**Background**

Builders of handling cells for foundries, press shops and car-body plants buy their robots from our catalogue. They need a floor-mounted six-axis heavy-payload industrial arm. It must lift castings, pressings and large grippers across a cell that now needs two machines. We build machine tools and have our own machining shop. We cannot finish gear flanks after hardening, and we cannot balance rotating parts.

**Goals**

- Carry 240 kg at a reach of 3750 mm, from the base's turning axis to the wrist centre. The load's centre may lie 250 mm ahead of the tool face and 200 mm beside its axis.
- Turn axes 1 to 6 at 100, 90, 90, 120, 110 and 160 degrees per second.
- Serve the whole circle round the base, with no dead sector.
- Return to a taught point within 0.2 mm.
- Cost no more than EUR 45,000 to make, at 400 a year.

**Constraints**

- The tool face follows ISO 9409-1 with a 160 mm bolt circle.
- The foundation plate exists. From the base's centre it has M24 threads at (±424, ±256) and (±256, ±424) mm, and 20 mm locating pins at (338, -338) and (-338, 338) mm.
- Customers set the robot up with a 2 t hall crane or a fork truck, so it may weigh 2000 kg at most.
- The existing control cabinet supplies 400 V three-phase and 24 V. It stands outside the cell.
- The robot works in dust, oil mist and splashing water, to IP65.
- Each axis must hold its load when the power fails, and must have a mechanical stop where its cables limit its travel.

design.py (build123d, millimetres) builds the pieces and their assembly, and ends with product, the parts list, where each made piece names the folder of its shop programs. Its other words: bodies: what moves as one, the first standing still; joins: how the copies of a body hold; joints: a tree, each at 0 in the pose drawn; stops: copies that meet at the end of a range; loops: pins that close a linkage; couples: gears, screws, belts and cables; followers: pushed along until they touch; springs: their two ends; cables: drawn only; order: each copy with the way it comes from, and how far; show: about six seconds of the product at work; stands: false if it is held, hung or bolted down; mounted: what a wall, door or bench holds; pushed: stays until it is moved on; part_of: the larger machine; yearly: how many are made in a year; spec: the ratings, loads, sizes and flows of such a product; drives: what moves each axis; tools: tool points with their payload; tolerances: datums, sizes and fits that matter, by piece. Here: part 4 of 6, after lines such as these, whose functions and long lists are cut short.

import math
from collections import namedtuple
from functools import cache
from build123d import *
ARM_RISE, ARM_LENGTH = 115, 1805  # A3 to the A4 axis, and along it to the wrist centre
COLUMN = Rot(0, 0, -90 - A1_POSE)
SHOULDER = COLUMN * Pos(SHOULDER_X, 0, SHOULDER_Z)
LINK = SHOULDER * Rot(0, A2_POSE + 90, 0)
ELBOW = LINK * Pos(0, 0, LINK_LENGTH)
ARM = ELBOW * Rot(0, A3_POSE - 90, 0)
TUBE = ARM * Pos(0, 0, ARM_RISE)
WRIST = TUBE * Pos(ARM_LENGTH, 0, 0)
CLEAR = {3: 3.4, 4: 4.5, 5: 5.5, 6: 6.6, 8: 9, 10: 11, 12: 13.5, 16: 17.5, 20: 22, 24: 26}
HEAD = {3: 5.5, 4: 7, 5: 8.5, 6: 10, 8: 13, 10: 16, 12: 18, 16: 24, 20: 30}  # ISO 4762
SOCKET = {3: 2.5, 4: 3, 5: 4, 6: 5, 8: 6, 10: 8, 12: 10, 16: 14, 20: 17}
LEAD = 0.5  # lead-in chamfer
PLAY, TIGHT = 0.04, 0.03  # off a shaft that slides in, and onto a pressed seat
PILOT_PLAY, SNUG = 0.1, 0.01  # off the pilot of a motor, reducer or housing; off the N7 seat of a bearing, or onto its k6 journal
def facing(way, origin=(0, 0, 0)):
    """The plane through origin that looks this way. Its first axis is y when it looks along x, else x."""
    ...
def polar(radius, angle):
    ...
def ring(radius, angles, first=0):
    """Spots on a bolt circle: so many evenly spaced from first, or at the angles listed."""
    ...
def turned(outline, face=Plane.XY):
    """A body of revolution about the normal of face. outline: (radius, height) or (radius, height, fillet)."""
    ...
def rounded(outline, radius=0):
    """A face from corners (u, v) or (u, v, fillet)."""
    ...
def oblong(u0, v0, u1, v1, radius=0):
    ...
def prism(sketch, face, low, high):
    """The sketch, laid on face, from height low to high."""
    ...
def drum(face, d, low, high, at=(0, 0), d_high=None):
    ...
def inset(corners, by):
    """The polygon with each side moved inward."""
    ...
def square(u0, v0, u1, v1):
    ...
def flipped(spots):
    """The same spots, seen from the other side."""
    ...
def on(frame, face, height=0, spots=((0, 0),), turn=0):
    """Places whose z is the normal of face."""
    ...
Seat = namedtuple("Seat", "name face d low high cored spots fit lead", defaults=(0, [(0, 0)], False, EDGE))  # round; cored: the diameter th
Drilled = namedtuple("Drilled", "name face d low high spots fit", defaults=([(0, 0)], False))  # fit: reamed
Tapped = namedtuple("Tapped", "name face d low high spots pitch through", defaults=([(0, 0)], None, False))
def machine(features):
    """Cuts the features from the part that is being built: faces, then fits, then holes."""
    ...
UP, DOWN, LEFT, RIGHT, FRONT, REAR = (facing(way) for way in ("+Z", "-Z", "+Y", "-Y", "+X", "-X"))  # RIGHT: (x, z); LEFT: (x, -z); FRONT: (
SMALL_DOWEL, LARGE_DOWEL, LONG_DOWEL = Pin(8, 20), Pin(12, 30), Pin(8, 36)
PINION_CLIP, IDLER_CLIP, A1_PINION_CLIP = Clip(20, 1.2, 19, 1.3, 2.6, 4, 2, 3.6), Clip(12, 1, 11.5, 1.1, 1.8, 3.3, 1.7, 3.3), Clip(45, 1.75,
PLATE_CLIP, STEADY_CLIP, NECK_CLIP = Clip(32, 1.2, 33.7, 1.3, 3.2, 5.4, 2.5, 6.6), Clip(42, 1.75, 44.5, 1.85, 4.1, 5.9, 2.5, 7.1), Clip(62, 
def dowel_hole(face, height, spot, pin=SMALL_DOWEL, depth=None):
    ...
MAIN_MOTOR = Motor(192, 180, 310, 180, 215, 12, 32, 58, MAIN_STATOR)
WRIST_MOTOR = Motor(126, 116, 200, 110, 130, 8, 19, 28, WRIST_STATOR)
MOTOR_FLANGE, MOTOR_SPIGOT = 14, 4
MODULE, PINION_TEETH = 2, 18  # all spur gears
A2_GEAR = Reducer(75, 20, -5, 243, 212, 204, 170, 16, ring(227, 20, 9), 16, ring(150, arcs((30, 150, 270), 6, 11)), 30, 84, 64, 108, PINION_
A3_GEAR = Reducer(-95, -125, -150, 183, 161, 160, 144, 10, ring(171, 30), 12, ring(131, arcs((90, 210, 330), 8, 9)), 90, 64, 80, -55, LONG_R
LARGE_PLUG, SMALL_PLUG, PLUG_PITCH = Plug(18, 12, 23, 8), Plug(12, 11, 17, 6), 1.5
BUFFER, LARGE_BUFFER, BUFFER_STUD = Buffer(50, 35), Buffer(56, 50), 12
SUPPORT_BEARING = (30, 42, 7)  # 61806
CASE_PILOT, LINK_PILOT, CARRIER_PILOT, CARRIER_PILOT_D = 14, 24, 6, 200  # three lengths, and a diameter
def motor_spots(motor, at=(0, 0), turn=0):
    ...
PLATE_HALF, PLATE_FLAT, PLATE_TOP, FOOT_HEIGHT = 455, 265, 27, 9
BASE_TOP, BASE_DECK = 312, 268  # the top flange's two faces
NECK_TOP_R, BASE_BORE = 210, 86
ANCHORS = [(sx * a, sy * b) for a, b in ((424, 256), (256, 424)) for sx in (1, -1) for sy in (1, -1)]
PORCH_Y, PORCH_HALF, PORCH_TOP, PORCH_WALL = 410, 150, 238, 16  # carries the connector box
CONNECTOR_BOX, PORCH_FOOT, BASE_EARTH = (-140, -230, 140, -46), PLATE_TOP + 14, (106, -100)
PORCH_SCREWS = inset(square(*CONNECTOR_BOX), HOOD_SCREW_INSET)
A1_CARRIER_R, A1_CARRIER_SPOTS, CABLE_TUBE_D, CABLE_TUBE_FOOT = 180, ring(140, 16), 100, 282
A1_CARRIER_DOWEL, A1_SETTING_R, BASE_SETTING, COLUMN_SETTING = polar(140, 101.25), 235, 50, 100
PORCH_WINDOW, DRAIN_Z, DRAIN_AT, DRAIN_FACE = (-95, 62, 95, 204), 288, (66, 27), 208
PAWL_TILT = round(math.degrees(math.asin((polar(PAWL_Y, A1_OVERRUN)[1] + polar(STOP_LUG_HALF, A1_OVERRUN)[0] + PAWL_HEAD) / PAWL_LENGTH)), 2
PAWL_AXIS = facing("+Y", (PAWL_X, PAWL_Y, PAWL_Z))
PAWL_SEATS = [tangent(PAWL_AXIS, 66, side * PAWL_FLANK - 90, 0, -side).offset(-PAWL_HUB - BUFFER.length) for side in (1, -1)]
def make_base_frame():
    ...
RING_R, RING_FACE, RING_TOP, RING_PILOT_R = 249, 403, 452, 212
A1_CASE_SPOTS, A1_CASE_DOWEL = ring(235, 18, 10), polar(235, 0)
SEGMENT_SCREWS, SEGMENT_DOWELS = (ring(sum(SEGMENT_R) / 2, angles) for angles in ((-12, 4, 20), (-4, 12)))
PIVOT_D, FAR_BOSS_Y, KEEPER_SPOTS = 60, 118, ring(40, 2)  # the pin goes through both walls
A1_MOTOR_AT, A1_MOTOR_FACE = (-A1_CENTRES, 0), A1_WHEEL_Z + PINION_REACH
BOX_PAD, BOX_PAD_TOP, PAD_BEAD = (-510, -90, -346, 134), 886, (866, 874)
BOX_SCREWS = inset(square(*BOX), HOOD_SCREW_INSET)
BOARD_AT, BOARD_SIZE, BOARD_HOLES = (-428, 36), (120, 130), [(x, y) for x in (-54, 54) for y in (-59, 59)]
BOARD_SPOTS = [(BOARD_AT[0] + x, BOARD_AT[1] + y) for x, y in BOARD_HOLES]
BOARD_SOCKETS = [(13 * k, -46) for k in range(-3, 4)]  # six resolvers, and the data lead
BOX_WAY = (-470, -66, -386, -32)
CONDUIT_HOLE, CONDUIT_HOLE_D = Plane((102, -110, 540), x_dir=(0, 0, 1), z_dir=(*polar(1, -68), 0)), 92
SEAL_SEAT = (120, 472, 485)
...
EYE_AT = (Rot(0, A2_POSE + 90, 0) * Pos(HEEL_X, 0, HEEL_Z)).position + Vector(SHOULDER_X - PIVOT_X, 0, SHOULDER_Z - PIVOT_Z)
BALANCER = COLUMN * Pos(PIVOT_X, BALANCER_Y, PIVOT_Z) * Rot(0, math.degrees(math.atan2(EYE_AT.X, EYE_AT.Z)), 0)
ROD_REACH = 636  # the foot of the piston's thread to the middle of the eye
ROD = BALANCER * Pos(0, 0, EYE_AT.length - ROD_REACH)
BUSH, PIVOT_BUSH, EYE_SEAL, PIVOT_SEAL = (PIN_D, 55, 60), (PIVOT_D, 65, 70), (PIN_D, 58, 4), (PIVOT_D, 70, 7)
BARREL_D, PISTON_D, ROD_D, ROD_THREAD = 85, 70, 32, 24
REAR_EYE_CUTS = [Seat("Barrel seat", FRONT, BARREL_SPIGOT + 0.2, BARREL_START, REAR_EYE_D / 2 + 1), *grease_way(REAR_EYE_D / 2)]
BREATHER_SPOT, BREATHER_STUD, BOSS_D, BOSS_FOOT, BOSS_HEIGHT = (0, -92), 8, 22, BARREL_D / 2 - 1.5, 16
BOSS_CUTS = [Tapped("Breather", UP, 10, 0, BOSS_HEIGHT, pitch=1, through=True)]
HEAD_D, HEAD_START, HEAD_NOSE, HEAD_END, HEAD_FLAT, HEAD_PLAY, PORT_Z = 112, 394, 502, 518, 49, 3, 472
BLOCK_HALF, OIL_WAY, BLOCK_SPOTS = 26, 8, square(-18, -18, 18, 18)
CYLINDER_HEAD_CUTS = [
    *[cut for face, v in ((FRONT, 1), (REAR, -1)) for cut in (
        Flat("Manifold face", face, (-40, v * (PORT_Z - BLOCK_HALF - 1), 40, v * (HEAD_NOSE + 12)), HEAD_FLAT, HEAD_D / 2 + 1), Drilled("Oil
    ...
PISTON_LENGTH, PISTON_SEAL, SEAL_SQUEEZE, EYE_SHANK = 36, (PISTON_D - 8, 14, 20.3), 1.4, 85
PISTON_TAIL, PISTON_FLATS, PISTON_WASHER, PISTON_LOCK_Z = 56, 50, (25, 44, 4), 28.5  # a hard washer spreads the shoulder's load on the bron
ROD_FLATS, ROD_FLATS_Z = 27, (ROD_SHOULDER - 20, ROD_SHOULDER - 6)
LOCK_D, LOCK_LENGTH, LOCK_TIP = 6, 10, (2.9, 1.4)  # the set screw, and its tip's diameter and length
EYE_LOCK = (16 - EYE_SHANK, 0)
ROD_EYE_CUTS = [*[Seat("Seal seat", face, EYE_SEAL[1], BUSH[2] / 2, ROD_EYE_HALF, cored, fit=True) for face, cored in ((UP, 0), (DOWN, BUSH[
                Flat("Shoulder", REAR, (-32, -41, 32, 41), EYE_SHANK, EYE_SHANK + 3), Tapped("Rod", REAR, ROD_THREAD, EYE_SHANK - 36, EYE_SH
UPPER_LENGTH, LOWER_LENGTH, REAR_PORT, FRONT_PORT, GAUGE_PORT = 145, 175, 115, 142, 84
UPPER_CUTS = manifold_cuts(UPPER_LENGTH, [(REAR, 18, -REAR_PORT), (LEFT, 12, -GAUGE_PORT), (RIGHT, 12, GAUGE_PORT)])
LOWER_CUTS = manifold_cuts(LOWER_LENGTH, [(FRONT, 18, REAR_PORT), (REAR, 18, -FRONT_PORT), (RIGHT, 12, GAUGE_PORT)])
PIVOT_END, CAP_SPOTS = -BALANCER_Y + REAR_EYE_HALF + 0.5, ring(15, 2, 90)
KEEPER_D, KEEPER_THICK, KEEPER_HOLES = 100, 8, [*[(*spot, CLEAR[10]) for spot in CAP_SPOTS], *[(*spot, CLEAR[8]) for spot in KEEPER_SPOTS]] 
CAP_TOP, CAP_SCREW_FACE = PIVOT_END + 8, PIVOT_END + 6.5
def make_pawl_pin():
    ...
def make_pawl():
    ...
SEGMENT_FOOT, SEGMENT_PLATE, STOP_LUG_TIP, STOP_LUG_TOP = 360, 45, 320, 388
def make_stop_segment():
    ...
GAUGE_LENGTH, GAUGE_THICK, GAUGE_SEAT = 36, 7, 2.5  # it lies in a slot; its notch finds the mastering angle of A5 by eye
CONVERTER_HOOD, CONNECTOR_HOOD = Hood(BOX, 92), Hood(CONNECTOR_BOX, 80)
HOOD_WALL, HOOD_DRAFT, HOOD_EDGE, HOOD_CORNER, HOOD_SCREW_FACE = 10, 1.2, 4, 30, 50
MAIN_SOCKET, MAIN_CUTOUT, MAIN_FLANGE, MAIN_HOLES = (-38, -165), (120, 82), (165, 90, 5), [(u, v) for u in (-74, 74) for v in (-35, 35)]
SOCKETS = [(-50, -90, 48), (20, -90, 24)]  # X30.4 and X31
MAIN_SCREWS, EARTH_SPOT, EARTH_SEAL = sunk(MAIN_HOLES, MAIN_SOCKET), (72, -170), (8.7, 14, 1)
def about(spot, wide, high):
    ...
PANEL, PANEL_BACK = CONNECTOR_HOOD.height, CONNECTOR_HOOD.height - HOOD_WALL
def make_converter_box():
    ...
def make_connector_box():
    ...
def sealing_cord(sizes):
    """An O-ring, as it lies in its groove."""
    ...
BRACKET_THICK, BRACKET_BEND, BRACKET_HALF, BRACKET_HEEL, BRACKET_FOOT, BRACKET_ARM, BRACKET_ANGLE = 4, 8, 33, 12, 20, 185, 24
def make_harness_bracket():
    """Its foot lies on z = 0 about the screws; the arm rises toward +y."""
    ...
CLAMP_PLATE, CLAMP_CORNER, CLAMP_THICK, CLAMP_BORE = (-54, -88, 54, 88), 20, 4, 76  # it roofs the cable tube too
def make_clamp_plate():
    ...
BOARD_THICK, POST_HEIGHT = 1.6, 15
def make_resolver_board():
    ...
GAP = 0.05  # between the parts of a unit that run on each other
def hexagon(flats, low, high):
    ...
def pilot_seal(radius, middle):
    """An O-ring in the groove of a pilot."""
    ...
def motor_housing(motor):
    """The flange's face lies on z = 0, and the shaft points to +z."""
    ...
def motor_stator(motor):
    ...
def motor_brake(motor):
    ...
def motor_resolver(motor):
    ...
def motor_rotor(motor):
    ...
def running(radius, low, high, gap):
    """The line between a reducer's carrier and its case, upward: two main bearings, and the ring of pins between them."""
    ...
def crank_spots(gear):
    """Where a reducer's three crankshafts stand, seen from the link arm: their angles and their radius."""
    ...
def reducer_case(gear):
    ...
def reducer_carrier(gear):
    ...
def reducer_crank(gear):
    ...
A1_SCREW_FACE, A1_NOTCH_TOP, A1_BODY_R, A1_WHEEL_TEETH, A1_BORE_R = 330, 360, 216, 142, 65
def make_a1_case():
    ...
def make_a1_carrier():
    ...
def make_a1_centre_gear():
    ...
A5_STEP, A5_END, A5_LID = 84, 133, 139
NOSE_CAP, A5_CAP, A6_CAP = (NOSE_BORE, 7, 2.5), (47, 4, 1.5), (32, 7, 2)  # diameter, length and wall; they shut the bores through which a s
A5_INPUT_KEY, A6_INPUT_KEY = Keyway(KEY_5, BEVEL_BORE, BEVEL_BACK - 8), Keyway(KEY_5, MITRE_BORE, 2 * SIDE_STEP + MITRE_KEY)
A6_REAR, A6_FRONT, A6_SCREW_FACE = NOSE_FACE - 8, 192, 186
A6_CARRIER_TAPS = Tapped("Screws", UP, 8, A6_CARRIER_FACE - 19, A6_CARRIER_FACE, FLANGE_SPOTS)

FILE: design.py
def make_a6_carrier():
    r = A6_CARRIER_D / 2 - PLAY / 2
    with BuildPart() as carrier:
        add(turned([*running(62, A6_REAR, A6_FRONT, 0)[:-1], (62, A6_FRONT + 0.5), (r, A6_FRONT + 0.5), (r, A6_CARRIER_FACE - 1), (r - 1, A6_CARRIER_FACE), (A6_CAP[0] / 2, A6_CARRIER_FACE), (A6_CAP[0] / 2, A6_FRONT + GAP), (18 + GAP, A6_FRONT + GAP), *running(18, A6_REAR, A6_FRONT, GAP)[-2::-1]]))
        machine([A6_CARRIER_TAPS, dowel_hole(UP, A6_CARRIER_FACE, FLANGE_DOWEL)])
    return carrier.part


def make_a6_input():
    apex, seat = 2 * SIDE_STEP, (MITRE_BORE + TIGHT) / 2
    with BuildPart() as shaft:
        add(turned([(0, apex + MITRE_TOE), (seat, apex + MITRE_TOE, LEAD), (seat, apex + MITRE_BACK), (11, apex + MITRE_BACK), (11, A6_REAR), *running(18, A6_REAR, A6_FRONT, 0), (0, A6_FRONT)]))
        add(key_body(*A6_INPUT_KEY), mode=Mode.SUBTRACT)
    return shaft.part


# At the drives' rated torques their flanks bear about 600 MPa, and at the peaks 950
Mitre = namedtuple("Mitre", "count module width bore hub back key recess")  # recess: diameter and floor of a bearing's seat
MITRE_STEP = (44, 5)  # the large gear's hub is turned down to this at its end, inside the circlip's lugs
LARGE_MITRE = Mitre(25, 3, 15, BEVEL_BORE - SNUG, 50, BEVEL_BACK - SHIM, KEY_5, (SMALL_BEARING[1] - SNUG, MITRE_SEAT))
SMALL_MITRE = Mitre(24, 2, 11, MITRE_BORE, 25, MITRE_BACK - SHIM, KEY_5, None)


def mitre_gear(gear):
    """A straight bevel gear of 45 degrees: its apex at the origin, its hub toward +z."""
    pitch = gear.module * gear.count / 2
    cone, half = pitch * math.sqrt(2), math.sqrt(0.5)
    toe = 1 - gear.width / cone
    on_back = lambda r: Vector(pitch + (r - cone) * half, pitch - (r - cone) * half)  # a radius of the developed back cone as (radius, z)
    side = flank(gear.count / half, gear.module, 0.1 * gear.module)[-5:]
    side[:0] = [(cone - 1.5 * gear.module, side[0][1])]
    rim = [(r, -a) for r, a in side] + side[::-1]
    heel = [Vector(*polar(on_back(r).X, a / half), on_back(r).Y) for r, a in rim]
    root = on_back(cone - 1.25 * gear.module)
    under = on_back(cone - 1.25 * gear.module - 3)
    with BuildPart() as wheel:
        add(turned([(gear.bore / 2, root.Y * toe + 1.5), (root.X * toe - 1.5, root.Y * toe + 1.5), (root.X * toe, root.Y * toe), (root.X, root.Y), (under.X, under.Y), (gear.hub / 2, under.Y), (gear.hub / 2, gear.back), (gear.bore / 2, gear.back)]))
        tooth = Solid.make_loft([Wire([Edge.make_spline(p[:6]), Edge.make_line(p[5], p[6]), Edge.make_spline(p[6:]), Edge.make_line(p[-1], p[0])]) for p in ([flat_on(q, heel) * k for q in heel] for k in (toe + 0.004, 0.996))], ruled=True)
        add([tooth.moved(Rot(0, 0, 360 * k / gear.count)) for k in range(gear.count)])
        add(prism(oblong(0, -gear.key.width / 2, gear.bore / 2 + gear.key.in_hub, gear.key.width / 2), UP, root.Y * toe + 0.5, gear.back), mode=Mode.SUBTRACT)
        if gear.recess:
            add([drum(UP, gear.recess[0], 0, gear.recess[1]), sleeve(MITRE_STEP[0], gear.hub + 2, gear.back - MITRE_STEP[1], gear.back)], mode=Mode.SUBTRACT)
    return wheel.part


def flat_on(point, heel):
    """The point, slid along its ray onto the plane that touches the back cone at the tooth's middle."""
    normal = Vector(1, 0, 1).normalized()
    return point * (max(p.dot(normal) for p in heel) / point.dot(normal))


def bearing_ring(sizes, part):
    """The inner ring, the outer ring, or the balls in their cage, which are drawn as one ring"""
    bore, outside, width = sizes
    middle, ball = (bore + outside) / 4, min((outside - bore) / 7, width / 3.5)
    edge, way = (outside / 2, 1) if part == "outer" else (bore / 2, -1)
    lip = middle + ball * 0.5 * way
    with BuildPart() as race:
        if part != "balls":
            add(turned([(edge, 0, 0.3), (edge, width, 0.3), (lip, width), (lip, 0)]))
        with Locations((0, 0, width / 2)):
            Torus(middle, ball) if part == "balls" else Torus(middle, ball + GAP, mode=Mode.SUBTRACT)
    return race.part


def lip_seal(bore, outside, width):
    """Its open side, toward +z, looks at the oil."""
    r, big, t = bore / 2, outside / 2, (outside - bore) / 8
    return turned([(r + 0.4 * t, 0), (big, 0), (big, width), (big - t, width), (big - t, t), (r + 1.4 * t, t), (r + 1.4 * t, width - 0.8 * t), (r + 0.4 * t, width - 0.8 * t), (r, width - 1.6 * t)])


def circlip(size):
    """DIN 471: it thins toward its two lugs."""
    inner, across = size.groove / 2, size.gap / 2 + size.hole
    down = math.sqrt((inner + size.lug - size.hole) ** 2 - across**2)
    with BuildPart() as clip:
        with BuildSketch() as outline:
            with Locations((0, 0.2 * size.width)):
                Circle(inner + 0.8 * size.width)
            with Locations((-across, -0.6 * inner), (across, -0.6 * inner)):
                Rectangle(2 * size.hole, inner + size.lug, align=(Align.CENTER, Align.MAX))
            Circle(inner + size.lug, mode=Mode.INTERSECT)
            Circle(inner, mode=Mode.SUBTRACT)
            Rectangle(size.gap, inner + 2 * size.lug, align=(Align.CENTER, Align.MAX), mode=Mode.SUBTRACT)
            fillet(outline.vertices(), 0.15 * size.width)
            with Locations((-across, -down), (across, -down)):
                Circle(size.hole / 2, mode=Mode.SUBTRACT)
        extrude(amount=size.thick)
    return clip.part


def bore_clip(size):
    """DIN 472: its two lugs stand inward."""
    outer, across = size.groove / 2, size.gap / 2 + size.hole
    reach = outer - size.lug + size.hole
    turn = math.degrees(math.asin(across / reach))
    with BuildPart() as clip:
        with BuildSketch() as outline:
            Circle(outer + size.width)
            with Locations((0, -0.2 * size.width)):
                Circle(outer - 0.8 * size.width, mode=Mode.SUBTRACT)
            with Locations(Rot(0, 0, turn) * Pos(-size.gap / 4, -outer)):
                Rectangle(2 * size.hole + size.gap / 2, 2 * size.lug)
            mirror(about=Plane.YZ)
            Circle(outer, mode=Mode.INTERSECT)
            Rectangle(size.gap, 2 * outer, align=(Align.CENTER, Align.MAX), mode=Mode.SUBTRACT)
            fillet(outline.vertices(), 0.2 * size.width)
            with Locations(*ring(reach, (turn, -turn), -90)):
                Circle(size.hole / 2, mode=Mode.SUBTRACT)
        extrude(amount=size.thick)
    return clip.part


def make_needle_bearing_cup():
    with BuildPart() as cup:
        Cylinder(NEEDLE_BEARING_OD / 2, NEEDLE_BEARING_L)
        fillet(cup.edges().filter_by(GeomType.CIRCLE), 0.8 * NEEDLE_BEARING_WALL)  # drawn and rolled over
        Cylinder(NEEDLE_BEARING_OD / 2 - NEEDLE_BEARING_WALL, NEEDLE_BEARING_L - 2 * NEEDLE_BEARING_WALL, mode=Mode.SUBTRACT)
        Cylinder(NEEDLE_BEARING_BORE / 2 + 0.2 * NEEDLE_BEARING_NEEDLE, NEEDLE_BEARING_L, mode=Mode.SUBTRACT)  # the lips keep the cage in
    return Pos(0, 0, NEEDLE_BEARING_L / 2) * cup.part


def make_needle_bearing_needles():
    middle, room = (NEEDLE_BEARING_BORE + NEEDLE_BEARING_NEEDLE) / 2, NEEDLE_BEARING_L - 2 * NEEDLE_BEARING_WALL
    with BuildPart() as needles:
        Cylinder(middle + 0.25 * NEEDLE_BEARING_NEEDLE, room - 0.2)  # the cage
        Cylinder(middle - 0.2 * NEEDLE_BEARING_NEEDLE, room, mode=Mode.SUBTRACT)
        with PolarLocations(middle, NEEDLE_BEARING_N):
            Cylinder(NEEDLE_BEARING_NEEDLE / 2 - 0.01, room - 0.4 * NEEDLE_BEARING_NEEDLE - 0.6)
    return Pos(0, 0, NEEDLE_BEARING_L / 2) * needles.part


def dowel_pin(pin):
    """ISO 2338"""
    r, c = pin.d / 2, pin.d / 10
    return turned([(0, 0), (r - c, 0), (r, c), (r, pin.length - c), (r - c, pin.length), (0, pin.length)])


def diamond_pin(pin):
    """Its round half, of fit s6, is pressed in. The head is of fit d9, with its two lands toward y."""
    r, land, head = pin.d / 2, pin.d / 12, pin.length / 2
    with BuildPart() as body:
        add(dowel_pin(pin._replace(d=pin.d + TIGHT)))
        add(sleeve(pin.d - 2 * TIGHT, pin.d + 1, head, pin.length), mode=Mode.SUBTRACT)
        add([prism(rounded([(side * land, r), (side * r, r), (side * r, -r), (side * land, -r), (side * 0.7 * r, 0)]), UP, head, pin.length) for side in (1, -1)], mode=Mode.SUBTRACT)
    return body.part


def u_cup(bore, outside, low, high):
    """Its lips look toward the oil, at low."""
    r, big = bore / 2, outside / 2
    return turned([(r, low), (r + 1.8, low), ((r + big) / 2, (low + high) / 2), (big - 1.2, low), (big, low), (big, high), (r, high)])


def sleeve(bore, outside, low, high):
    return turned(square(bore / 2, low, outside / 2, high))


@cache
def cap_screw(d, length):
    """ISO 4762"""
    with BuildPart() as screw:
        add(turned([(0, -length), (d / 2 - 0.5, -length), (d / 2, -length + 0.5), (d / 2, 0), (HEAD[d] / 2, 0), (HEAD[d] / 2, d * 0.9), (HEAD[d] / 2 - d / 10, d), (0, d)]))
        add(hexagon(SOCKET[d], d * 0.45, d), mode=Mode.SUBTRACT)
    return screw.part


def countersunk_screw(d, length):
    """ISO 10642"""
    with BuildPart() as screw:
        add(turned([(0, -length), (d / 2, -length), (d / 2, -0.62 * d), (1.12 * d, 0), (0, 0)]))
        add(hexagon(0.6 * d, -0.4 * d, 0), mode=Mode.SUBTRACT)
    return screw.part


def stud_body(d, length, *parts):
    """A fitting that screws in: its thread points to -z."""
    with BuildPart() as fitting:
        add(drum(UP, d, -length, 0))
        add(list(parts))
    return fitting.part


def screw_plug(plug):
    return stud_body(plug.d, plug.length, drum(UP, plug.collar, 0, 4)) - hexagon(plug.socket, -3, 4)


ANCHOR_LENGTH = PLATE_TOP - 1  # the bolt goes on 35 into the foundation plate, and ends at the floor here


def make_anchor_bolt():
    return stud_body(24, ANCHOR_LENGTH, drum(UP, 44, 0, 4), hexagon(36, 4, 19) & drum(UP, 56, 4, 19, d_high=36))


def make_accumulator():
    r, middle = 66, 98
    with BuildPart() as vessel:
        add(stud_body(18, 13, hexagon(32, 0, 16), drum(UP, 38, 16, 40)))
        with Locations((0, 0, middle)):
            Sphere(r)
            Torus(r - 1.5, 2.5)  # the weld between its halves
        add([drum(UP, 34, middle + r - 6, middle + r + 10), hexagon(24, middle + r + 10, middle + r + 26)])
        with Locations((0, 0, middle)):
            Sphere(r - 5, mode=Mode.SUBTRACT)
        add(drum(UP, 6, -13, middle), mode=Mode.SUBTRACT)
    return vessel.part


BELLOWS_ENDS = (HEAD_NOSE, EYE_AT.length - ROD_REACH + ROD_FLATS_Z[0] - 1)  # it leaves the spanner flats free


def make_bellows():
    """Six folds that open to 470."""
    (start, end), crest, root, wall, cuff = BELLOWS_ENDS, 65, 24, 2.5, ROD_D / 2
    pitch = (end - 10 - HEAD_END) / 6
    middles = [HEAD_END + pitch * (k + 0.5) for k in range(6)]
    outside = [p for z in middles for p in ((root + wall, z - pitch / 2 + 2), (crest, z - 3, 2), (crest, z + 3, 2), (root + wall, z + pitch / 2 - 2))]
    inside = [p for z in middles for p in ((root, z - pitch / 2 + 4.5), (crest - wall, z - 0.7), (crest - wall, z + 0.7), (root, z + pitch / 2 - 4.5))]
    outside = [(38, start), (38, outside[0][1]), *outside[1:-1], (cuff + 3, outside[-1][1]), (cuff + 3, end - 10), (cuff + 4, end - 10), (cuff + 4, end - 3), (cuff + 3, end - 3), (cuff + 3, end)]
    inside = [(35, start), (35, inside[0][1]), *inside[1:-1], (cuff, inside[-1][1]), (cuff, end)]
    return turned(outside + inside[::-1])


def eye_bush(sizes):
    return sleeve(*sizes[:2], -sizes[2] / 2, sizes[2] / 2) - drum(LEFT, 8, 0, sizes[1])


def make_lock_nut():
    """KM 17, with its face on z = 0."""
    with BuildPart() as nut:
        add(turned([(BARREL_D / 2, 0), (49, 0), (55, -3.5), (55, -15), (54, -16), (BARREL_D / 2, -16)]))
        add([prism(oblong(51.5, -4, 60, 4), UP, -16, 0).moved(Rot(0, 0, 45 + 90 * k)) for k in range(4)], mode=Mode.SUBTRACT)
    return nut.part


def make_bursting_disc():
    return stud_body(12, 11, hexagon(19, 0, 12)) - drum(UP, 6, -11, 4) - drum(UP, 8, 5, 12)


def make_drain_plug():
    return drum(UP, LARGE_PLUG.d, -10, 0) - hexagon(LARGE_PLUG.socket, -5, 0)


def buffer(size):
    return stud_body(BUFFER_STUD, BUFFER_STUD, turned([(0, 0), (size.d / 2, 0), (size.d / 2, size.length, 4), (0, size.length)]))


def make_gauge():
    return stud_body(12, 11, hexagon(17, 0, 6), drum(UP, 50, 6, 28)) - drum(UP, 44, 26, 28)


def make_valve(d, length):
    return stud_body(d, length, hexagon(d + 5, 0, 12), drum(UP, d + 1, 12, 22), drum(UP, d + 5, 22, 38))


def make_set_screw():
    """The tip's end lies on z = 0."""
    (tip, out), r, c = LOCK_TIP, LOCK_D / 2, 0.6
    with BuildPart() as screw:
        add(turned([(0, 2 * out), (tip / 2, 2 * out), (tip / 2, out), (r - c, out), (r, out + c), (r, LOCK_LENGTH - c), (r - c, LOCK_LENGTH), (0, LOCK_LENGTH)]))
        add(hexagon(3, LOCK_LENGTH - 3.5, LOCK_LENGTH), mode=Mode.SUBTRACT)
    return screw.part


def make_grease_nipple():
    return stud_body(6, 6, hexagon(7, 0, 4), turned([(0, 4), (2, 4), (2, 8), (3.2, 10, 1), (2, 13), (0, 13)]))


CONDUIT_D, PROTECTOR = 44, Plane((52, -376, 1606), z_dir=(0.2, 0.08, 1))
CLAMP_AXIS = Plane(Pos(366, -178, 92) * Rot(0, 0, 16) * Rot(0, 20, 0) * FRONT.location)


def make_conduit_holder():
    with BuildPart() as holder:
        add(prism(oblong(CLAMP_PAD[0] + 2, CLAMP_PAD[1] + 2, CLAMP_PAD[2] - 4, CLAMP_PAD[3] - 4, 8), RIGHT, -CLAMP_Y, -CLAMP_Y + 6))
        add(turned([(0, -48), (29, -48, 2), (29, -26), (34, -26), (34, 8, 3), (0, 8)], CLAMP_AXIS))
        add(prism(rounded([(-16, -22), (52, -36), (52, 36), (-16, 22)], 3), CLAMP_AXIS, -24, 4))
        add(prism(rounded(inset(square(*CLAMP_PAD), -40)), RIGHT, -CLAMP_Y - 20, -CLAMP_Y), mode=Mode.SUBTRACT)
        add(drum(CLAMP_AXIS, CONDUIT_D, -60, 20), mode=Mode.SUBTRACT)
        machine([Drilled("Screws", RIGHT, CLEAR[8], -CLAMP_Y - 1, -CLAMP_Y + 7, CLAMP_SPOTS), Seat("Heads", RIGHT, 15, -CLAMP_Y + 6, 220, 0, CLAMP_SPOTS)])
    return holder.part


CLIP_BORE, CLIP_OFFSET = 32, 29


def make_cable_clip():
    """A P-clip: its tab lies on z = 0 about the screw, and the cable runs along y."""
    with BuildPart() as clip:
        add(prism(oblong(-10, -10, CLIP_OFFSET, 10), UP, 0, 3))
        add(drum(facing("+Y", (CLIP_OFFSET, 0, CLIP_BORE / 2 + 3)), CLIP_BORE + 5.8, -10, 10))
        add([drum(facing("+Y", (CLIP_OFFSET, 0, CLIP_BORE / 2 + 3)), CLIP_BORE, -11, 11), drum(UP, CLEAR[6], -1, 4)], mode=Mode.SUBTRACT)
    return clip.part


MAIN_LEAD, WRIST_LEAD, DATA_LEAD, RESOLVER_LEAD, EARTH_LEAD, BOND_LEAD = 17, 9, 6, 5, 7, 5
BUSH_SQUEEZE = 0.5  # a side, of the rubber bushes in the cast openings; they are slit, to go round the leads
CONDUIT_BUSH, FAR_BUSH, FAR_LEADS = (-20, -10), (182, 196), [(MAIN_LEAD, (10, 0)), (RESOLVER_LEAD, (-10, 0))]
BOX_LEADS = [(BOARD_AT[0] + 0.8 * x, (BOX_WAY[1] + BOX_WAY[3]) / 2) for x, _ in BOARD_SOCKETS]


# Each lead that goes up through A1: its diameter, its place in the porch's window, and its angle in the cable tube
MAIN_WAYS, WRIST_WAYS = sunk([(-34, 0), (34, 0), (0, 0)], MAIN_SOCKET), sunk(ring(9.5, 3, 150), SOCKETS[0])
A1_LEADS = {**{k + 1: (MAIN_LEAD, MAIN_WAYS[k], angle) for k, angle in enumerate((195, 80, 137))}, **{k + 4: (WRIST_LEAD, WRIST_WAYS[k], angle) for k, angle in enumerate((33, 350, 310))},
            "data": (DATA_LEAD, SOCKETS[1][:2], 240), "earth": (EARTH_LEAD, EARTH_SPOT, 272)}
BUNDLE_R, ARM_LEADS = 24, [(WRIST_LEAD, (8, 0)), (RESOLVER_LEAD, (-8, 0))]


def make_porch_insert():
    with BuildPart() as insert:
        add(prism(rounded(flipped(inset(square(*PORCH_WINDOW), -BUSH_SQUEEZE)), 16 + BUSH_SQUEEZE), UP, -14, -2))
        add([drum(UP, d, -14, -2, spot) for d, spot, _ in A1_LEADS.values()], mode=Mode.SUBTRACT)
    return insert.part


def make_clamp_bush():
    with BuildPart() as bush:
        add(drum(UP, CLAMP_BORE + 2 * BUSH_SQUEEZE, -14, CLAMP_THICK + 2))
        add([drum(UP, d, -14, CLAMP_THICK + 2, polar(BUNDLE_R, angle)) for d, _, angle in A1_LEADS.values()], mode=Mode.SUBTRACT)
    return bush.part


def make_arm_grommet():
    return drum(UP, GROMMET_D + 2 * BUSH_SQUEEZE, -14, 0) - [drum(UP, d, -14, 0, spot) for d, spot in ARM_LEADS]


def make_conduit_bush():
    return sleeve(CONDUIT_D, CONDUIT_HOLE_D + 2 + 2 * BUSH_SQUEEZE, *CONDUIT_BUSH)


def make_lead_bush():
    return drum(UP, FAR_WAY_D + 2 * BUSH_SQUEEZE, *FAR_BUSH) - [drum(UP, d, *FAR_BUSH, spot) for d, spot in FAR_LEADS]


def make_box_grommet():
    with BuildPart() as grommet:
        add(prism(rounded(inset(square(*BOX_WAY), -BUSH_SQUEEZE), 14 + BUSH_SQUEEZE), UP, -14, 3))
        add([drum(UP, d, -14, 3, spot) for d, spot in zip([RESOLVER_LEAD] * 6 + [DATA_LEAD], BOX_LEADS)], mode=Mode.SUBTRACT)
    return grommet.part


def make_edge_guard():
    r = BASE_BORE / 2
    return turned([(r - 3, -12), (r + 0.3, -12), (r + 0.3, 0), (r + 5, 0), (r + 5, 4, 1.5), (r - 3, 4, 3)])


LUG_THICK, LUG_LENGTH, LUG_BARREL = 2, 24, 9


def make_earth_lug():
    """Its palm lies on z = 0 about the screw, and the lead comes from +x."""
    barrel = facing("+X", (0, 0, LUG_BARREL / 2 + 0.2))
    with BuildPart() as lug:
        add(prism(rounded([(-6, -6, 5.5), (14, -6), (14, 6), (-6, 6, 5.5)]), UP, 0, LUG_THICK))
        add(drum(barrel, LUG_BARREL, 10, LUG_LENGTH))
        add([drum(barrel, LUG_BARREL - 3, 15, LUG_LENGTH), drum(UP, 6.4, 0, LUG_THICK)], mode=Mode.SUBTRACT)
    return lug.part


def make_socket(d):
    """A panel socket that is drawn up by its own nut; the panel's face lies on z = 0."""
    return stud_body(d, 26, drum(UP, d + 8, 0, 4), drum(UP, d - 2, 4, 28)) - drum(UP, d - 8, 10, 29) + prism(oblong(d / 2 - 6, -1.5, d / 2 - 3, 1.5), UP, 10, 28)


def make_socket_nut(d):
    return sleeve(d, d + 9, -HOOD_WALL - 6, -HOOD_WALL)


def make_main_socket():
    """A bulkhead housing with its modules; the gasket is drawn as part of its flange"""
    (wide, high, thick), (long, short) = MAIN_FLANGE, MAIN_CUTOUT
    with BuildPart() as socket:
        add(prism(oblong(*about((0, 0), wide, high), 6), UP, 0, thick))
        add(prism(oblong(*about((0, 0), long + 12, high), 6), UP, thick, 41))
        add(prism(oblong(*about((0, 0), long - 2, short - 2), 6), UP, -26, 0))
        add([prism(oblong(*about((0, 0), long, short), 4), UP, 16, 41), *[drum(UP, CLEAR[6], 0, thick, spot) for spot in MAIN_HOLES]], mode=Mode.SUBTRACT)
    return socket.part


def band_clip(bore, low):
    """A stepless ear clamp."""
    return sleeve(bore, bore + 1.6, low, low + 7) + prism(oblong(bore / 2 + 0.4, -4, bore / 2 + 4, 4, 1), UP, low, low + 7)


def make_post():
    return stud_body(4, 7, hexagon(7, 0, POST_HEIGHT)) - drum(UP, 4, POST_HEIGHT - 9, POST_HEIGHT)


def make_nut(d, flats, high):
    return hexagon(flats, 0, high) - drum(UP, d, 0, high)


def sealing_cap(d, length, wall):
    """Its open side, on z = 0, looks at the oil."""
    r = d / 2
    return turned([(0, length), (r, length), (r, 0), (r - wall, 0), (r - wall, length - wall), (0, length - wall)])


# ---------------------------------------------------------------- where everything stands
WORLD = Location()
A1_MOTOR = on(COLUMN, DOWN, -A1_MOTOR_FACE, [A1_MOTOR_AT])[0]
A2_MOTOR = on(SHOULDER, RIGHT, -A2_GEAR.motor_face)[0]
A3_MOTOR = on(ARM, RIGHT, -A3_GEAR.motor_face)[0]
MAIN_MOTORS = [A1_MOTOR, A2_MOTOR * Rot(0, 0, 180 - A2_MOTOR_TURN), A3_MOTOR * Rot(0, 0, 180)]
MAIN_ROTORS = [A1_MOTOR * Rot(0, 0, 180 / PINION_TEETH), A2_MOTOR, A3_MOTOR]
AXIS = WRIST * FRONT.location  # z along A4
PINION_AXES = [AXIS * Pos(*spot) * Rot(0, 0, meshing(PINION_TEETH, WRIST_TEETH, math.degrees(math.atan2(*spot[::-1])))) for spot in SHAFT_SPOTS]
A6_AXIS = AXIS * Rot(0, 0, 180 / SMALL_MITRE.count)
A5_AXIS = WRIST * LEFT.location
REAR_MOTOR_FACE = ARM_REAR - ARM_LENGTH
WRIST_MOTORS = [*[AXIS * Pos(*spot, REAR_MOTOR_FACE) for spot in SHAFT_SPOTS], AXIS * Pos(0, 0, A6_MOTOR_FACE) * Rot(0, 0, A6_TURN)]
WRIST_ROTORS = [*[axis * Pos(0, 0, REAR_MOTOR_FACE) for axis in PINION_AXES], A6_AXIS * Pos(0, 0, A6_MOTOR_FACE)]
QUILLS = on(WRIST, RIGHT, 0, [(0, 0), (2 * SIDE_STEP, 0)])
IDLER_TURN = meshing(IDLER_TEETH, SIDE_TEETH, IDLER_ANGLE)
SIDE_TURN = meshing(SIDE_TEETH, IDLER_TEETH, -IDLER_ANGLE, IDLER_TURN)

IDLER_AXIS = on(WRIST, RIGHT, 0, [IDLER_AT], IDLER_TURN)[0]
CROSS_AXES, A6_INPUT_AXIS = [QUILLS[0], QUILLS[1] * Rot(0, 0, SIDE_TURN)], A6_AXIS * Rot(0, 0, -SIDE_TURN)
BACKWARD = Rot(180, 0, 0)
REAR_EYE_PLACE = BALANCER * Plane((0, 0, 0), x_dir=(0, 0, 1), z_dir=(0, 1, 0)).location * BACKWARD
ROD_EYE_PLACE = ROD * Plane((0, 0, ROD_REACH), x_dir=(0, 0, 1), z_dir=(0, -1, 0)).location
UPPER_BLOCK = BALANCER * Plane((0, 0, PORT_Z), x_dir=(0, 0, 1), z_dir=(-1, 0, 0)).location
LOWER_BLOCK = BALANCER * Plane((0, 0, PORT_Z), x_dir=(0, 0, -1), z_dir=(1, 0, 0)).location
BREATHER_BOSS = on(BALANCER, REAR, BOSS_FOOT, [BREATHER_SPOT])[0]
LOCKS = [*on(ROD, FRONT, ROD_THREAD / 2, [(0, PISTON_LOCK_Z)]), *on(ROD_EYE_PLACE, LEFT, ROD_THREAD / 2, [EYE_LOCK])]
PORCH = LEFT.location * Pos(0, 0, PORCH_Y)
BRACKET = on(LINK, RIGHT, -BRACKET_Y, [(BRACKET_X, BRACKET_Z)])[0]
CLIPS = [*on(ARM, DOWN, -BELLY_Z, flipped([CLIP_SPOT]), 180), *[place for spot, y in SIDE_CLIPS for place in on(ARM, LEFT, y, flipped([spot]), -90)]]
LUGS = [*on(PORCH, UP, 0, [BASE_EARTH], -90), *on(COLUMN, UP, A1_MOTOR_FACE, [COLUMN_EARTH], -80), *on(LINK, RIGHT, -BRACKET_Y, [LINK_EARTH], 90), *on(ARM, DOWN, -BELLY_Z, flipped([ARM_EARTH]), 90)]
PAWL_PIVOT, CLAMP = PAWL_AXIS.location, COLUMN * Pos(0, 0, CLAMP_Z)
LARGE_MITRES, SMALL_MITRES = [AXIS * BACKWARD, A5_AXIS], [A6_AXIS * BACKWARD, *CROSS_AXES, A6_INPUT_AXIS * Pos(0, 0, 2 * SIDE_STEP)]
KEEPER = on(COLUMN, FAR_PIVOT, FAR_BOSS_Y)[0]


def cranks(frame, gear):
    angles, radius = crank_spots(gear)
    return [frame * RIGHT.location * Pos(*polar(radius, a)) * Rot(0, 0, meshing(gear.planet, PINION_TEETH, a)) * BACKWARD for a in angles]


def clocking(frame, face, height, spot):
    """The place of a diamond pin, whose x points away from the pilot."""
    return on(frame, face, height, [spot], math.degrees(math.atan2(*spot[::-1])))


def keyed(axis, f):
    """The place of the key in this keyway."""
    return axis * Pos(f.d / 2 - f.key.in_shaft, 0, f.middle)


def at(places, *heights):
    return [place * Pos(0, 0, z) for place in places for z in heights]


def ports(block, cuts, d):
    return [place for f in cuts if isinstance(f, Tapped) and f.d == d for place in on(block, f.face, f.high, f.spots)]


RACES = ("inner", "balls", "outer")
BEARINGS = {
    "A1 pinion bearing": (PINION_SUPPORT, "6209-2RS", 420, at(MAIN_ROTORS[:1], PINION_SUPPORT_Z)),
    "Pinion bearing": (PINION_BEARING, "61804-2RS", 18, at(PINION_AXES, PINION_SEAT)),
    "Support bearing": (SUPPORT_BEARING, "61806-2RS", 26, [*at([AXIS], TUBE_START), *at(PINION_AXES, STEADY_Z)]),
    "Tube front bearing": (TUBE_BEARING, "6007", 155, at([AXIS], NECK_WEB)),
    "Shaft bearing": (SMALL_BEARING, "6203", 65, [*at([A6_AXIS], -MITRE_SEAT), *at(QUILLS, MITRE_BACK, QUILL_SEAT)]),
    "Idler bearing": (IDLER_BEARING, "6201", 37, at([IDLER_AXIS], IDLER_SEAT)),
    "Trunnion bearing": (TRUNNION_BEARING, "61815", 150, at(QUILLS[:1], -SIDE_FLOOR - TRUNNION_BEARING[2])),
}
ROUND_PINS, DIAMOND_PINS = {"Large dowel": LARGE_DOWEL, "Long dowel": LONG_DOWEL}, {"Small diamond pin": SMALL_DOWEL, "Large diamond pin": LARGE_DOWEL}
PINS = {**ROUND_PINS, **DIAMOND_PINS}
DOWELS = {  # by what they clock: their kind, the copy that they are pressed into, and their places on its face
    "A1 carrier": ("Large diamond pin", "Base frame-1", clocking(WORLD, UP, BASE_TOP - CARRIER_PILOT, A1_CARRIER_DOWEL)),
    "A1 case": ("Large diamond pin", "Rotating column-1", clocking(COLUMN, DOWN, -RING_FACE, A1_CASE_DOWEL)),
    "Stop segment": ("Large dowel", "Rotating column-1", on(COLUMN, DOWN, -RING_FACE, flipped(SEGMENT_DOWELS))),
    "A2 carrier": ("Large diamond pin", "Rotating column-1", clocking(SHOULDER, RIGHT, -A2_GEAR.carrier_face, *flipped([A2_GEAR.carrier_dowel]))),
    "A2 case": ("Large diamond pin", "Link arm-1", clocking(LINK, LEFT, A2_GEAR.face, A2_GEAR.case_dowel)),
    "A3 case": ("Small diamond pin", "Link arm-1", clocking(ELBOW, LEFT, A3_GEAR.face, A3_GEAR.case_dowel)),
    "A3 carrier": ("Small diamond pin", "Arm-1", clocking(ARM, RIGHT, -A3_GEAR.carrier_face, *flipped([A3_GEAR.carrier_dowel]))),
    "Arm extension": ("Small diamond pin", "Arm-1", clocking(TUBE, FRONT, ARM_FRONT, EXTENSION_DOWEL)),
    "Motor plate": ("Long dowel", "Motor plate-1", on(WRIST, REAR, -(PLATE_REAR + CASE_REAR) / 2, flipped([JOINT_DOWEL]))),
    "Gear case": ("Small diamond pin", "A4 case-1", clocking(WRIST, REAR, -A4_REAR, *flipped([A4_CASE_DOWEL]))),
    "A4 carrier": ("Small diamond pin", "Wrist neck-1", clocking(WRIST, REAR, -NECK_REAR, *flipped([A4_CARRIER_DOWEL]))),
    "A5 carrier": ("Small diamond pin", "Wrist neck-1", clocking(WRIST, LEFT, A5_FACE, A5_CARRIER_DOWEL)),
    "A5 case": ("Small diamond pin", "Swing housing-1", clocking(WRIST, LEFT, A5_CASE_FLANGE[1], A5_CASE_DOWEL)),
    "A6 case": ("Small diamond pin", "Swing housing-1", clocking(WRIST, FRONT, NOSE_FACE, A6_CASE_DOWEL)),
    "Tool flange": ("Small diamond pin", "Tool flange-1", clocking(WRIST, REAR, -A6_CARRIER_FACE, *flipped([FLANGE_DOWEL]))),
}
DOWEL_COPIES = {f"{name}-{k + 1}": entry for name in PINS for k, entry in enumerate((joint, host, place) for joint, (kind, host, places) in DOWELS.items() if kind == name for place in places)}
EXTENSION_WASHERS, CAP_WASHERS = on(TUBE, FRONT, SCOOP_START, EXTENSION_SPOTS), on(COLUMN, PIVOT, CAP_SCREW_FACE, CAP_SPOTS)
SCREWS = {  # thread, length, painted over, places. From M8 they are of grade 12.9, zinc-flake coated, and all are driven with thread-locker; the list has plain ones
    "A1 carrier screw": (16, 70, False, on(WORLD, DOWN, -BASE_DECK, flipped(A1_CARRIER_SPOTS))),
    "A1 case screw": (16, 100, True, on(COLUMN, DOWN, -A1_SCREW_FACE, flipped(A1_CASE_SPOTS))),
    "Segment screw": (16, 70, True, on(COLUMN, DOWN, -SEGMENT_FOOT, flipped(SEGMENT_SCREWS))),
    "A2 case screw": (16, 50, True, on(LINK, LEFT, A2_GEAR.flange, A2_GEAR.case_spots)),
    "A2 carrier screw": (16, 60, True, on(SHOULDER, LEFT, A2_GEAR.motor_face, A2_GEAR.carrier_spots)),
    "A3 case screw": (10, 40, True, on(ELBOW, LEFT, A3_GEAR.flange, A3_GEAR.case_spots)),
    "A3 carrier screw": (12, 60, True, on(ARM, LEFT, A3_GEAR.motor_face, A3_GEAR.carrier_spots)),
    "Main motor screw": (12, 30, False, [p for motor in MAIN_MOTORS for p in on(motor, DOWN, MOTOR_FLANGE, motor_spots(MAIN_MOTOR))]),
    "Pinion screw": (10, 100, False, at(MAIN_ROTORS, MAIN_PINION.bore[1][1])),
    "Extension screw": (10, 45, True, at(EXTENSION_WASHERS, WASHER[2])),  # these and the wrist screws are drawn to 25 kN, which the aged aluminium bears
    "Wrist screw": (10, 200, True, on(WRIST, FRONT, CASE_FRONT, JOINT_SPOTS)),
    "Wrist motor screw": (8, 25, False, [p for motor in WRIST_MOTORS for p in on(motor, DOWN, MOTOR_FLANGE, motor_spots(WRIST_MOTOR))]),
    "Plate screw": (6, 16, False, on(WRIST, REAR, -PLATE_REAR - 6.5, PLATE_SPOTS)),
    "A4 case screw": (8, 30, False, on(WRIST, REAR, -WEB_REAR, flipped(A4_CASE_SPOTS))),
    "Neck screw": (10, 40, True, on(WRIST, FRONT, NECK_FLANGE, NECK_SPOTS)),
    "A5 carrier screw": (8, 40, True, on(WRIST, RIGHT, -A5_FLANGE, A5_CARRIER_SPOTS)),
    "A5 case screw": (8, 40, True, on(WRIST, LEFT, DRUM_TOP - 9, A5_CASE_SPOTS)),
    "Quill screw": (5, 30, False, [p for quill in QUILLS for p in on(quill, UP, QUILL_END - 7, QUILL_SPOTS)]),
    "A6 case screw": (8, 40, True, on(WRIST, FRONT, A6_SCREW_FACE, A6_CASE_SPOTS)),
    "Flange screw": (8, 35, False, on(WRIST, FRONT, FLANGE_SCREW_FACE, FLANGE_SPOTS)),
    "Gauge screw": (4, 8, False, on(WRIST, RIGHT, GAUGE_FACE + GAUGE_SEAT, [GAUGE_AT])),
    "Pivot screw": (10, 25, False, [*at(CAP_WASHERS, WASHER[2]), *on(KEEPER, UP, KEEPER_THICK, CAP_SPOTS)]),
    "Pin screw": (8, 20, False, [*on(LINK, HEEL, -HEEL_RECESS_Y + 8, HEEL_CAP_SPOTS), *on(KEEPER, UP, KEEPER_THICK, KEEPER_SPOTS)]),
    "Upper manifold screw": (8, 110, False, on(UPPER_BLOCK, UP, UPPER_LENGTH, BLOCK_SPOTS)),
    "Lower manifold screw": (8, 140, False, on(LOWER_BLOCK, UP, LOWER_LENGTH, BLOCK_SPOTS)),
    "Bracket screw": (8, 16, False, [*on(LINK, RIGHT, -BRACKET_Y + BRACKET_THICK, BRACKET_SPOTS), *on(ARM, RIGHT, -CLAMP_Y + 6, CLAMP_SPOTS)]),
    "Hood screw": (6, 60, False, [*on(PORCH, UP, HOOD_SCREW_FACE, PORCH_SCREWS), *on(COLUMN, UP, BOX_PAD_TOP + HOOD_SCREW_FACE, BOX_SCREWS)]),
    "Socket screw": (6, 16, False, on(PORCH, UP, PANEL + MAIN_FLANGE[2], MAIN_SCREWS)),
    "Box screw": (6, 12, False, [*at(LUGS, LUG_THICK), *at(CLIPS, 3), *on(LINK, RIGHT, -BRACKET_Y, [SPARE_SCREW]), *on(CLAMP, UP, CLAMP_THICK, CLAMP_SPOTS_A1)]),
    "Board screw": (4, 8, False, on(COLUMN, UP, BOX_PAD_TOP + POST_HEIGHT + BOARD_THICK, BOARD_SPOTS)),
    "Earth screw": (8, 35, False, on(PORCH, DOWN, EARTH_SEAL[2] - PANEL_BACK, flipped([EARTH_SPOT]))),
}
PLACES = {
    "Base frame": [WORLD],
    "Anchor bolt": on(WORLD, UP, PLATE_TOP - 1, ANCHORS),
    "Connector box": [PORCH],
    "Connector O-ring": [PORCH],
    "Main socket": on(PORCH, UP, PANEL, [MAIN_SOCKET]),
    **{f"{name} socket{nut}": on(PORCH, UP, PANEL, [(u, v)]) for name, (u, v, _) in zip(("Motor", "Data"), SOCKETS) for nut in ("", " nut")},
    "Earth seal": on(PORCH, DOWN, -PANEL_BACK, flipped([EARTH_SPOT])),
    "Earth nut": on(PORCH, UP, PANEL, [EARTH_SPOT]),
    "Earth lug": LUGS,
    "Cable tube": [WORLD],
    "Tube O-ring": [WORLD],
    "Edge guard": on(WORLD, DOWN, -BASE_DECK),
    "Porch insert": [PORCH],
    "Drain plug": on(WORLD, FRONT, DRAIN_FACE, [(DRAIN_AT[1], DRAIN_Z)]),
    "Pawl": [PAWL_PIVOT * Rot(0, 0, PAWL_TILT - 90)],
    "Pawl pin": [PAWL_PIVOT],
    "Clamp plate": [CLAMP],
    "Clamp bush": [CLAMP],
    "Tube seal": [Pos(0, 0, SEAL_SEAT[2]) * BACKWARD],
    "A1 carrier": [WORLD],
    "A1 case": [COLUMN],
    "A1 centre gear": [COLUMN],
    "Rotating column": [COLUMN],
    "Stop segment": [COLUMN],
    "Conduit bush": on(COLUMN, CONDUIT_HOLE),
    "Lead bush": on(COLUMN, FAR_WAY),
    "Box grommet": at([COLUMN], BOX_PAD_TOP),
    "Converter box": at([COLUMN], BOX_PAD_TOP),
    "Converter O-ring": at([COLUMN], BOX_PAD_TOP),
    "Board post": on(COLUMN, UP, BOX_PAD_TOP, BOARD_SPOTS),
    "Resolver board": on(COLUMN, UP, BOX_PAD_TOP + POST_HEIGHT, [BOARD_AT]),
    **{f"Main motor {part}": MAIN_MOTORS for part in ("housing", "stator", "brake", "resolver")},
    "Main motor rotor": MAIN_ROTORS,
    "Main pinion": MAIN_ROTORS[:2],
    "A3 pinion": MAIN_ROTORS[2:],
    "A1 pinion circlip": at(MAIN_ROTORS[:1], PINION_CLIP_Z),
    "A2 carrier": on(SHOULDER, LEFT),
    "A2 case": on(LINK, LEFT),
    "A2 crankshaft": cranks(SHOULDER, A2_GEAR),
    "Link arm": [LINK],
    "Harness bracket": [BRACKET],
    "A3 carrier": on(ARM, LEFT),
    "A3 case": on(ELBOW, LEFT),
    "A3 crankshaft": cranks(ARM, A3_GEAR),
    "Arm": [ARM],
    "Conduit holder": [ARM],
    "Cable clip": CLIPS,
    "Arm grommet": on(ARM, DOWN, -BELLY_Z - 9, flipped([GROMMET_SPOT])),
    "Arm extension": [TUBE],
    **{f"Wrist motor {part}": WRIST_MOTORS for part in ("housing", "stator", "brake", "resolver")},
    "Wrist motor rotor": WRIST_ROTORS,
    "Connecting shaft": PINION_AXES,
    "Shaft hub": [axis * end for axis in PINION_AXES for end in (Pos(0, 0, SHAFT_REAR), Pos(0, 0, SHAFT_END) * BACKWARD)],
    "A4 pinion": PINION_AXES[:1],
    "A5 pinion": PINION_AXES[1:],
    "Shaft collar": at(PINION_AXES, STEADY_Z),
    "Steady shim": at(PINION_AXES, STEADY_Z + SUPPORT_BEARING[2]),
    "Steady circlip": at(PINION_AXES, STEADY_Z + SUPPORT_BEARING[2] + STEADY_SHIM[2]),
    "Bearing spacer": at(PINION_AXES, SPACER_SEAT),
    "Pinion circlip": at(PINION_AXES, PINION_SEAT - PINION_CLIP.thick),
    "Plate circlip": at(PINION_AXES, SPACER_SEAT - PLATE_CLIP.thick),
    "Pinion seal": at(PINION_AXES, PLATE_STEP - PINION_SEAL[2]),
    **{f"Needle bearing {part}": at(PINION_AXES, NEEDLE_X) for part in ("cup", "needles")},
    "Motor plate": [AXIS],
    "Plate O-ring": [AXIS],
    "Gear case": [WRIST],
    "A4 wheel": at([AXIS], A4_WHEEL_X),
    "A5 wheel": at([AXIS], A5_WHEEL_X),
    **{f"A4 {part}": [AXIS] for part in ("case", "carrier", "input")},
    "Wrist neck": [WRIST],
    "Nose cap": at([AXIS], NOSE_CAP_X),
    "Neck seal": [AXIS * Pos(0, 0, NECK_SEAL_X), AXIS * Pos(0, 0, REAR_SEAL_X) * BACKWARD],
    "Neck circlip": at([AXIS], -BEVEL_BACK),
    "A6 shaft seal": at([AXIS], TUBE_START),
    "Gauge block": on(WRIST, RIGHT, GAUGE_FACE, [GAUGE_AT]),
    "A5 tube": [AXIS],
    "A6 shaft": [A6_AXIS],
    "A6 coupling": [A6_AXIS],
    "Large mitre gear": LARGE_MITRES,
    "Large shim": at(LARGE_MITRES, LARGE_MITRE.back),
    "Small mitre gear": SMALL_MITRES,
    "Small shim": at(SMALL_MITRES, SMALL_MITRE.back),
    "A5 case": on(WRIST, LEFT),
    "A5 carrier": on(WRIST, LEFT),
    "A5 input": [A5_AXIS],
    "A5 cap": at([A5_AXIS], A5_LID - A5_CAP[1]),
    "Swing housing": [WRIST],
    "Drum cover": on(WRIST, LEFT),
    "Bearing quill": QUILLS,
    "Trunnion seal": at(QUILLS[:1], -CHEEK_INNER + 0.5),
    "Quill seal": [QUILLS[0] * Pos(0, 0, QUILL_SEAL_Z)],
    "Cross shaft": CROSS_AXES,
    "Side gear": CROSS_AXES,
    "Idler gear": [IDLER_AXIS],
    "Idler pin": [IDLER_AXIS],
    "Idler circlip": at([IDLER_AXIS], IDLER_TOP),
    "Side cover": on(WRIST, RIGHT, -SIDE_FACE),
    "Cover screw": on(WRIST, RIGHT, -SIDE_FACE + COVER_THICK - (COUNTERSINK - 11.2) / 2, SIDE_SCREWS),
    "A6 case": [AXIS],
    "A6 carrier": [AXIS],
    "A6 input": [A6_INPUT_AXIS],
    "A6 cap": at([AXIS], A6_CARRIER_FACE - 1 - A6_CAP[1]),
    "Tool flange": [AXIS],
    "Key": [*[keyed(AXIS, f) for f in A5_TUBE_CUTS], keyed(A6_AXIS, A6_SHAFT_CUTS[1]), *[keyed(axis, f) for f in CROSS_SHAFT_CUTS for axis in CROSS_AXES], keyed(A5_AXIS, A5_INPUT_KEY), keyed(A6_INPUT_AXIS, A6_INPUT_KEY)],
    "A1 O-ring": [COLUMN],
    "A2 O-ring": on(LINK, LEFT),
    "A3 O-ring": on(ELBOW, LEFT),
    "A4 O-ring": [AXIS],
    "A5 O-ring": on(WRIST, LEFT),
    "A6 O-ring": [AXIS],
    "Main face O-ring": [*MAIN_MOTORS, *on(WORLD, DOWN, CARRIER_PILOT - BASE_TOP)],
    "Carrier O-ring": [*on(SHOULDER, LEFT, A2_GEAR.carrier_face), *on(ARM, LEFT, A3_GEAR.carrier_face)],
    "Wrist face O-ring": [*WRIST_MOTORS, *at([AXIS], NECK_REAR), *on(WRIST, RIGHT, -A5_FACE)],
    "Oil plug": [*[p for face, height, spots, _ in A1_PLUGS for p in on(COLUMN, face, height - 1, spots)], *[p for face, height, spots in LINK_PLUGS for p in on(LINK, face, height - 1, spots)],
                 *[p for face, spots in CASE_PLUGS for p in on(WRIST, face, CASE_R - 4, spots)]],
    "Wrist plug": [*on(WRIST, UP, KNUCKLE_R - 3, KNUCKLE_PLUGS), *on(WRIST, DOWN, CHEEK_PLUG_Z - 1, CHEEK_PLUGS)],
    "Buffer": [*[seat.location for seat in PAWL_SEATS], *[LINK * seat.location for seat in ELBOW_SEATS]],
    "Large buffer": [COLUMN * seat.location for seat in SHOULDER_SEATS],
    "Rear eye": [REAR_EYE_PLACE],
    "Cylinder barrel": [BALANCER],
    "Cylinder head": [BALANCER],
    "Lock nut": at([BALANCER], HEAD_START),
    "Upper manifold": [UPPER_BLOCK],
    "Lower manifold": [LOWER_BLOCK],
    "Manifold O-ring": [UPPER_BLOCK, LOWER_BLOCK],
    "Accumulator": [*ports(UPPER_BLOCK, UPPER_CUTS, 18), *ports(LOWER_BLOCK, LOWER_CUTS, 18)],
    "Fill valve": ports(UPPER_BLOCK, UPPER_CUTS, 12)[:1],
    "Pressure gauge": ports(UPPER_BLOCK, UPPER_CUTS, 12)[1:2],
    "Bursting disc": ports(LOWER_BLOCK, LOWER_CUTS, 12)[:1],
    "Port plug": [*ports(UPPER_BLOCK, UPPER_CUTS, 12)[2:], *ports(LOWER_BLOCK, LOWER_CUTS, 12)[1:], *ports(BALANCER, CYLINDER_HEAD_CUTS, 12)],
    "Breather boss": [BREATHER_BOSS],
    "Breather": ports(BREATHER_BOSS, BOSS_CUTS, 10),
    "Grease nipple": [*ports(REAR_EYE_PLACE, REAR_EYE_CUTS, 6), *ports(ROD_EYE_PLACE, ROD_EYE_CUTS, 6)[:1]],
    "Bellows": [BALANCER],
    "Bellows clip": [BALANCER],
    "Head O-ring": [BALANCER],
    "Back-up ring": [BALANCER],
    "Rod bush": [BALANCER],
    "Rod seal": [BALANCER],
    "Piston rod": [ROD],
    "Piston": [ROD],
    "Piston washer": at([ROD], PISTON_LENGTH),
    "Piston seal": [ROD],
    "Set screw": LOCKS,
    "Set screw tip": LOCKS,
    "Rod eye": [ROD_EYE_PLACE],
    "Eye bush": [ROD_EYE_PLACE],
    "Eye seal": at([ROD_EYE_PLACE, ROD_EYE_PLACE * BACKWARD], BUSH[2] / 2),
    "Pivot bush": [REAR_EYE_PLACE],

    "Pivot seal": at([REAR_EYE_PLACE, REAR_EYE_PLACE * BACKWARD], PIVOT_BUSH[2] / 2),
    "Pivot pin": on(COLUMN, PIVOT),
    "Pivot cap": on(COLUMN, PIVOT),
    "Heel pin": on(LINK, HEEL),
    "Pivot keeper": [KEEPER],
    "Extension washer": EXTENSION_WASHERS,
    "Cap washer": CAP_WASHERS,
    **{name: [place * Pos(0, 0, -pin.length / 2) for copy, (*_, place) in DOWEL_COPIES.items() if copy.startswith(name)] for name, pin in PINS.items()},
    **{f"{name} {race}": places for name, (*_, places) in BEARINGS.items() for race in RACES},
    **{name: places for name, (*_, places) in SCREWS.items()},
}


def copies(name, shape):
    return [place * shape for place in PLACES[name]]


def races(name):
    bearing, race = name.rsplit(" ", 1)
    return copies(name, bearing_ring(BEARINGS[bearing][0], race))


def screws(name):
    return copies(name, cap_screw(*SCREWS[name][:2]))


def parallel_key(key):
    with BuildPart() as body:
        add(key_body(key, 2 * key.in_shaft, 0))
    return body.part


if __name__ == "__main__":
    assembly = Compound(children=[
        *copies("Base frame", make_base_frame()),  # Base frame
        *copies("Anchor bolt", make_anchor_bolt()),  # Anchor bolt
        *copies("Connector box", make_connector_box()),  # Connector box
        *copies("Connector O-ring", sealing_cord(CONNECTOR_HOOD)),  # Connector O-ring
        *copies("Main socket", make_main_socket()),  # Main socket
        *copies("Motor socket", make_socket(SOCKETS[0][2])),  # Motor socket
        *copies("Data socket", make_socket(SOCKETS[1][2])),  # Data socket
        *copies("Motor socket nut", make_socket_nut(SOCKETS[0][2])),  # Motor socket nut
        *copies("Data socket nut", make_socket_nut(SOCKETS[1][2])),  # Data socket nut
        *copies("Earth seal", sleeve(*EARTH_SEAL[:2], 0, EARTH_SEAL[2])),  # Earth seal
        *copies("Earth nut", make_nut(8, 13, 6.8)),  # Earth nut
        *copies("Earth lug", make_earth_lug()),  # Earth lug
        *copies("Cable tube", make_cable_tube()),  # Cable tube
        *copies("Tube O-ring", pilot_seal(CABLE_TUBE_D / 2, CABLE_TUBE_RING)),  # Tube O-ring
        *copies("Edge guard", make_edge_guard()),  # Edge guard
        *copies("Porch insert", make_porch_insert()),  # Porch insert
        *copies("Drain plug", make_drain_plug()),  # Drain plug
        *copies("Pawl", make_pawl()),  # Pawl
        *copies("Pawl pin", make_pawl_pin()),  # Pawl pin
        *copies("Clamp plate", make_clamp_plate()),  # Clamp plate
        *copies("Clamp bush", make_clamp_bush()),  # Clamp bush
        *copies("Tube seal", lip_seal(CABLE_TUBE_D, SEAL_SEAT[0], 12)),  # Tube seal
        *copies("A1 carrier", make_a1_carrier()),  # A1 carrier
        *copies("A1 case", make_a1_case()),  # A1 case
        *copies("A1 centre gear", make_a1_centre_gear()),  # A1 centre gear
        *copies("Rotating column", make_rotating_column()),  # Rotating column
        *copies("Stop segment", make_stop_segment()),  # Stop segment
        *copies("Conduit bush", make_conduit_bush()),  # Conduit bush
        *copies("Lead bush", make_lead_bush()),  # Lead bush
        *copies("Box grommet", make_box_grommet()),  # Box grommet
        *copies("Converter box", make_converter_box()),  # Converter box
        *copies("Converter O-ring", sealing_cord(CONVERTER_HOOD)),  # Converter O-ring
        *copies("Board post", make_post()),  # Board post
        *copies("Resolver board", make_resolver_board()),  # Resolver board
        *copies("Main motor housing", motor_housing(MAIN_MOTOR)),  # Main motor housing
        *copies("Main motor stator", motor_stator(MAIN_MOTOR)),  # Main motor stator
        *copies("Main motor brake", motor_brake(MAIN_MOTOR)),  # Main motor brake
        *copies("Main motor resolver", motor_resolver(MAIN_MOTOR)),  # Main motor resolver
        *copies("Main motor rotor", motor_rotor(MAIN_MOTOR)),  # Main motor rotor
        *copies("Main pinion", make_main_pinion()),  # Main pinion
        *copies("A3 pinion", make_a3_pinion()),  # A3 pinion
        *copies("A1 pinion circlip", circlip(A1_PINION_CLIP)),  # A1 pinion circlip
        *copies("A2 carrier", reducer_carrier(A2_GEAR)),  # A2 carrier
        *copies("A2 case", reducer_case(A2_GEAR)),  # A2 case
        *copies("A2 crankshaft", reducer_crank(A2_GEAR)),  # A2 crankshaft
        *copies("Link arm", make_link_arm()),  # Link arm
        *copies("Harness bracket", make_harness_bracket()),  # Harness bracket
        *copies("A3 carrier", reducer_carrier(A3_GEAR)),  # A3 carrier
        *copies("A3 case", reducer_case(A3_GEAR)),  # A3 case
        *copies("A3 crankshaft", reducer_crank(A3_GEAR)),  # A3 crankshaft
        *copies("Arm", make_arm()),  # Arm
        *copies("Conduit holder", make_conduit_holder()),  # Conduit holder
        *copies("Cable clip", make_cable_clip()),  # Cable clip
        *copies("Arm grommet", make_arm_grommet()),  # Arm grommet
        *copies("Arm extension", make_arm_extension()),  # Arm extension
        *copies("Wrist motor housing", motor_housing(WRIST_MOTOR)),  # Wrist motor housing
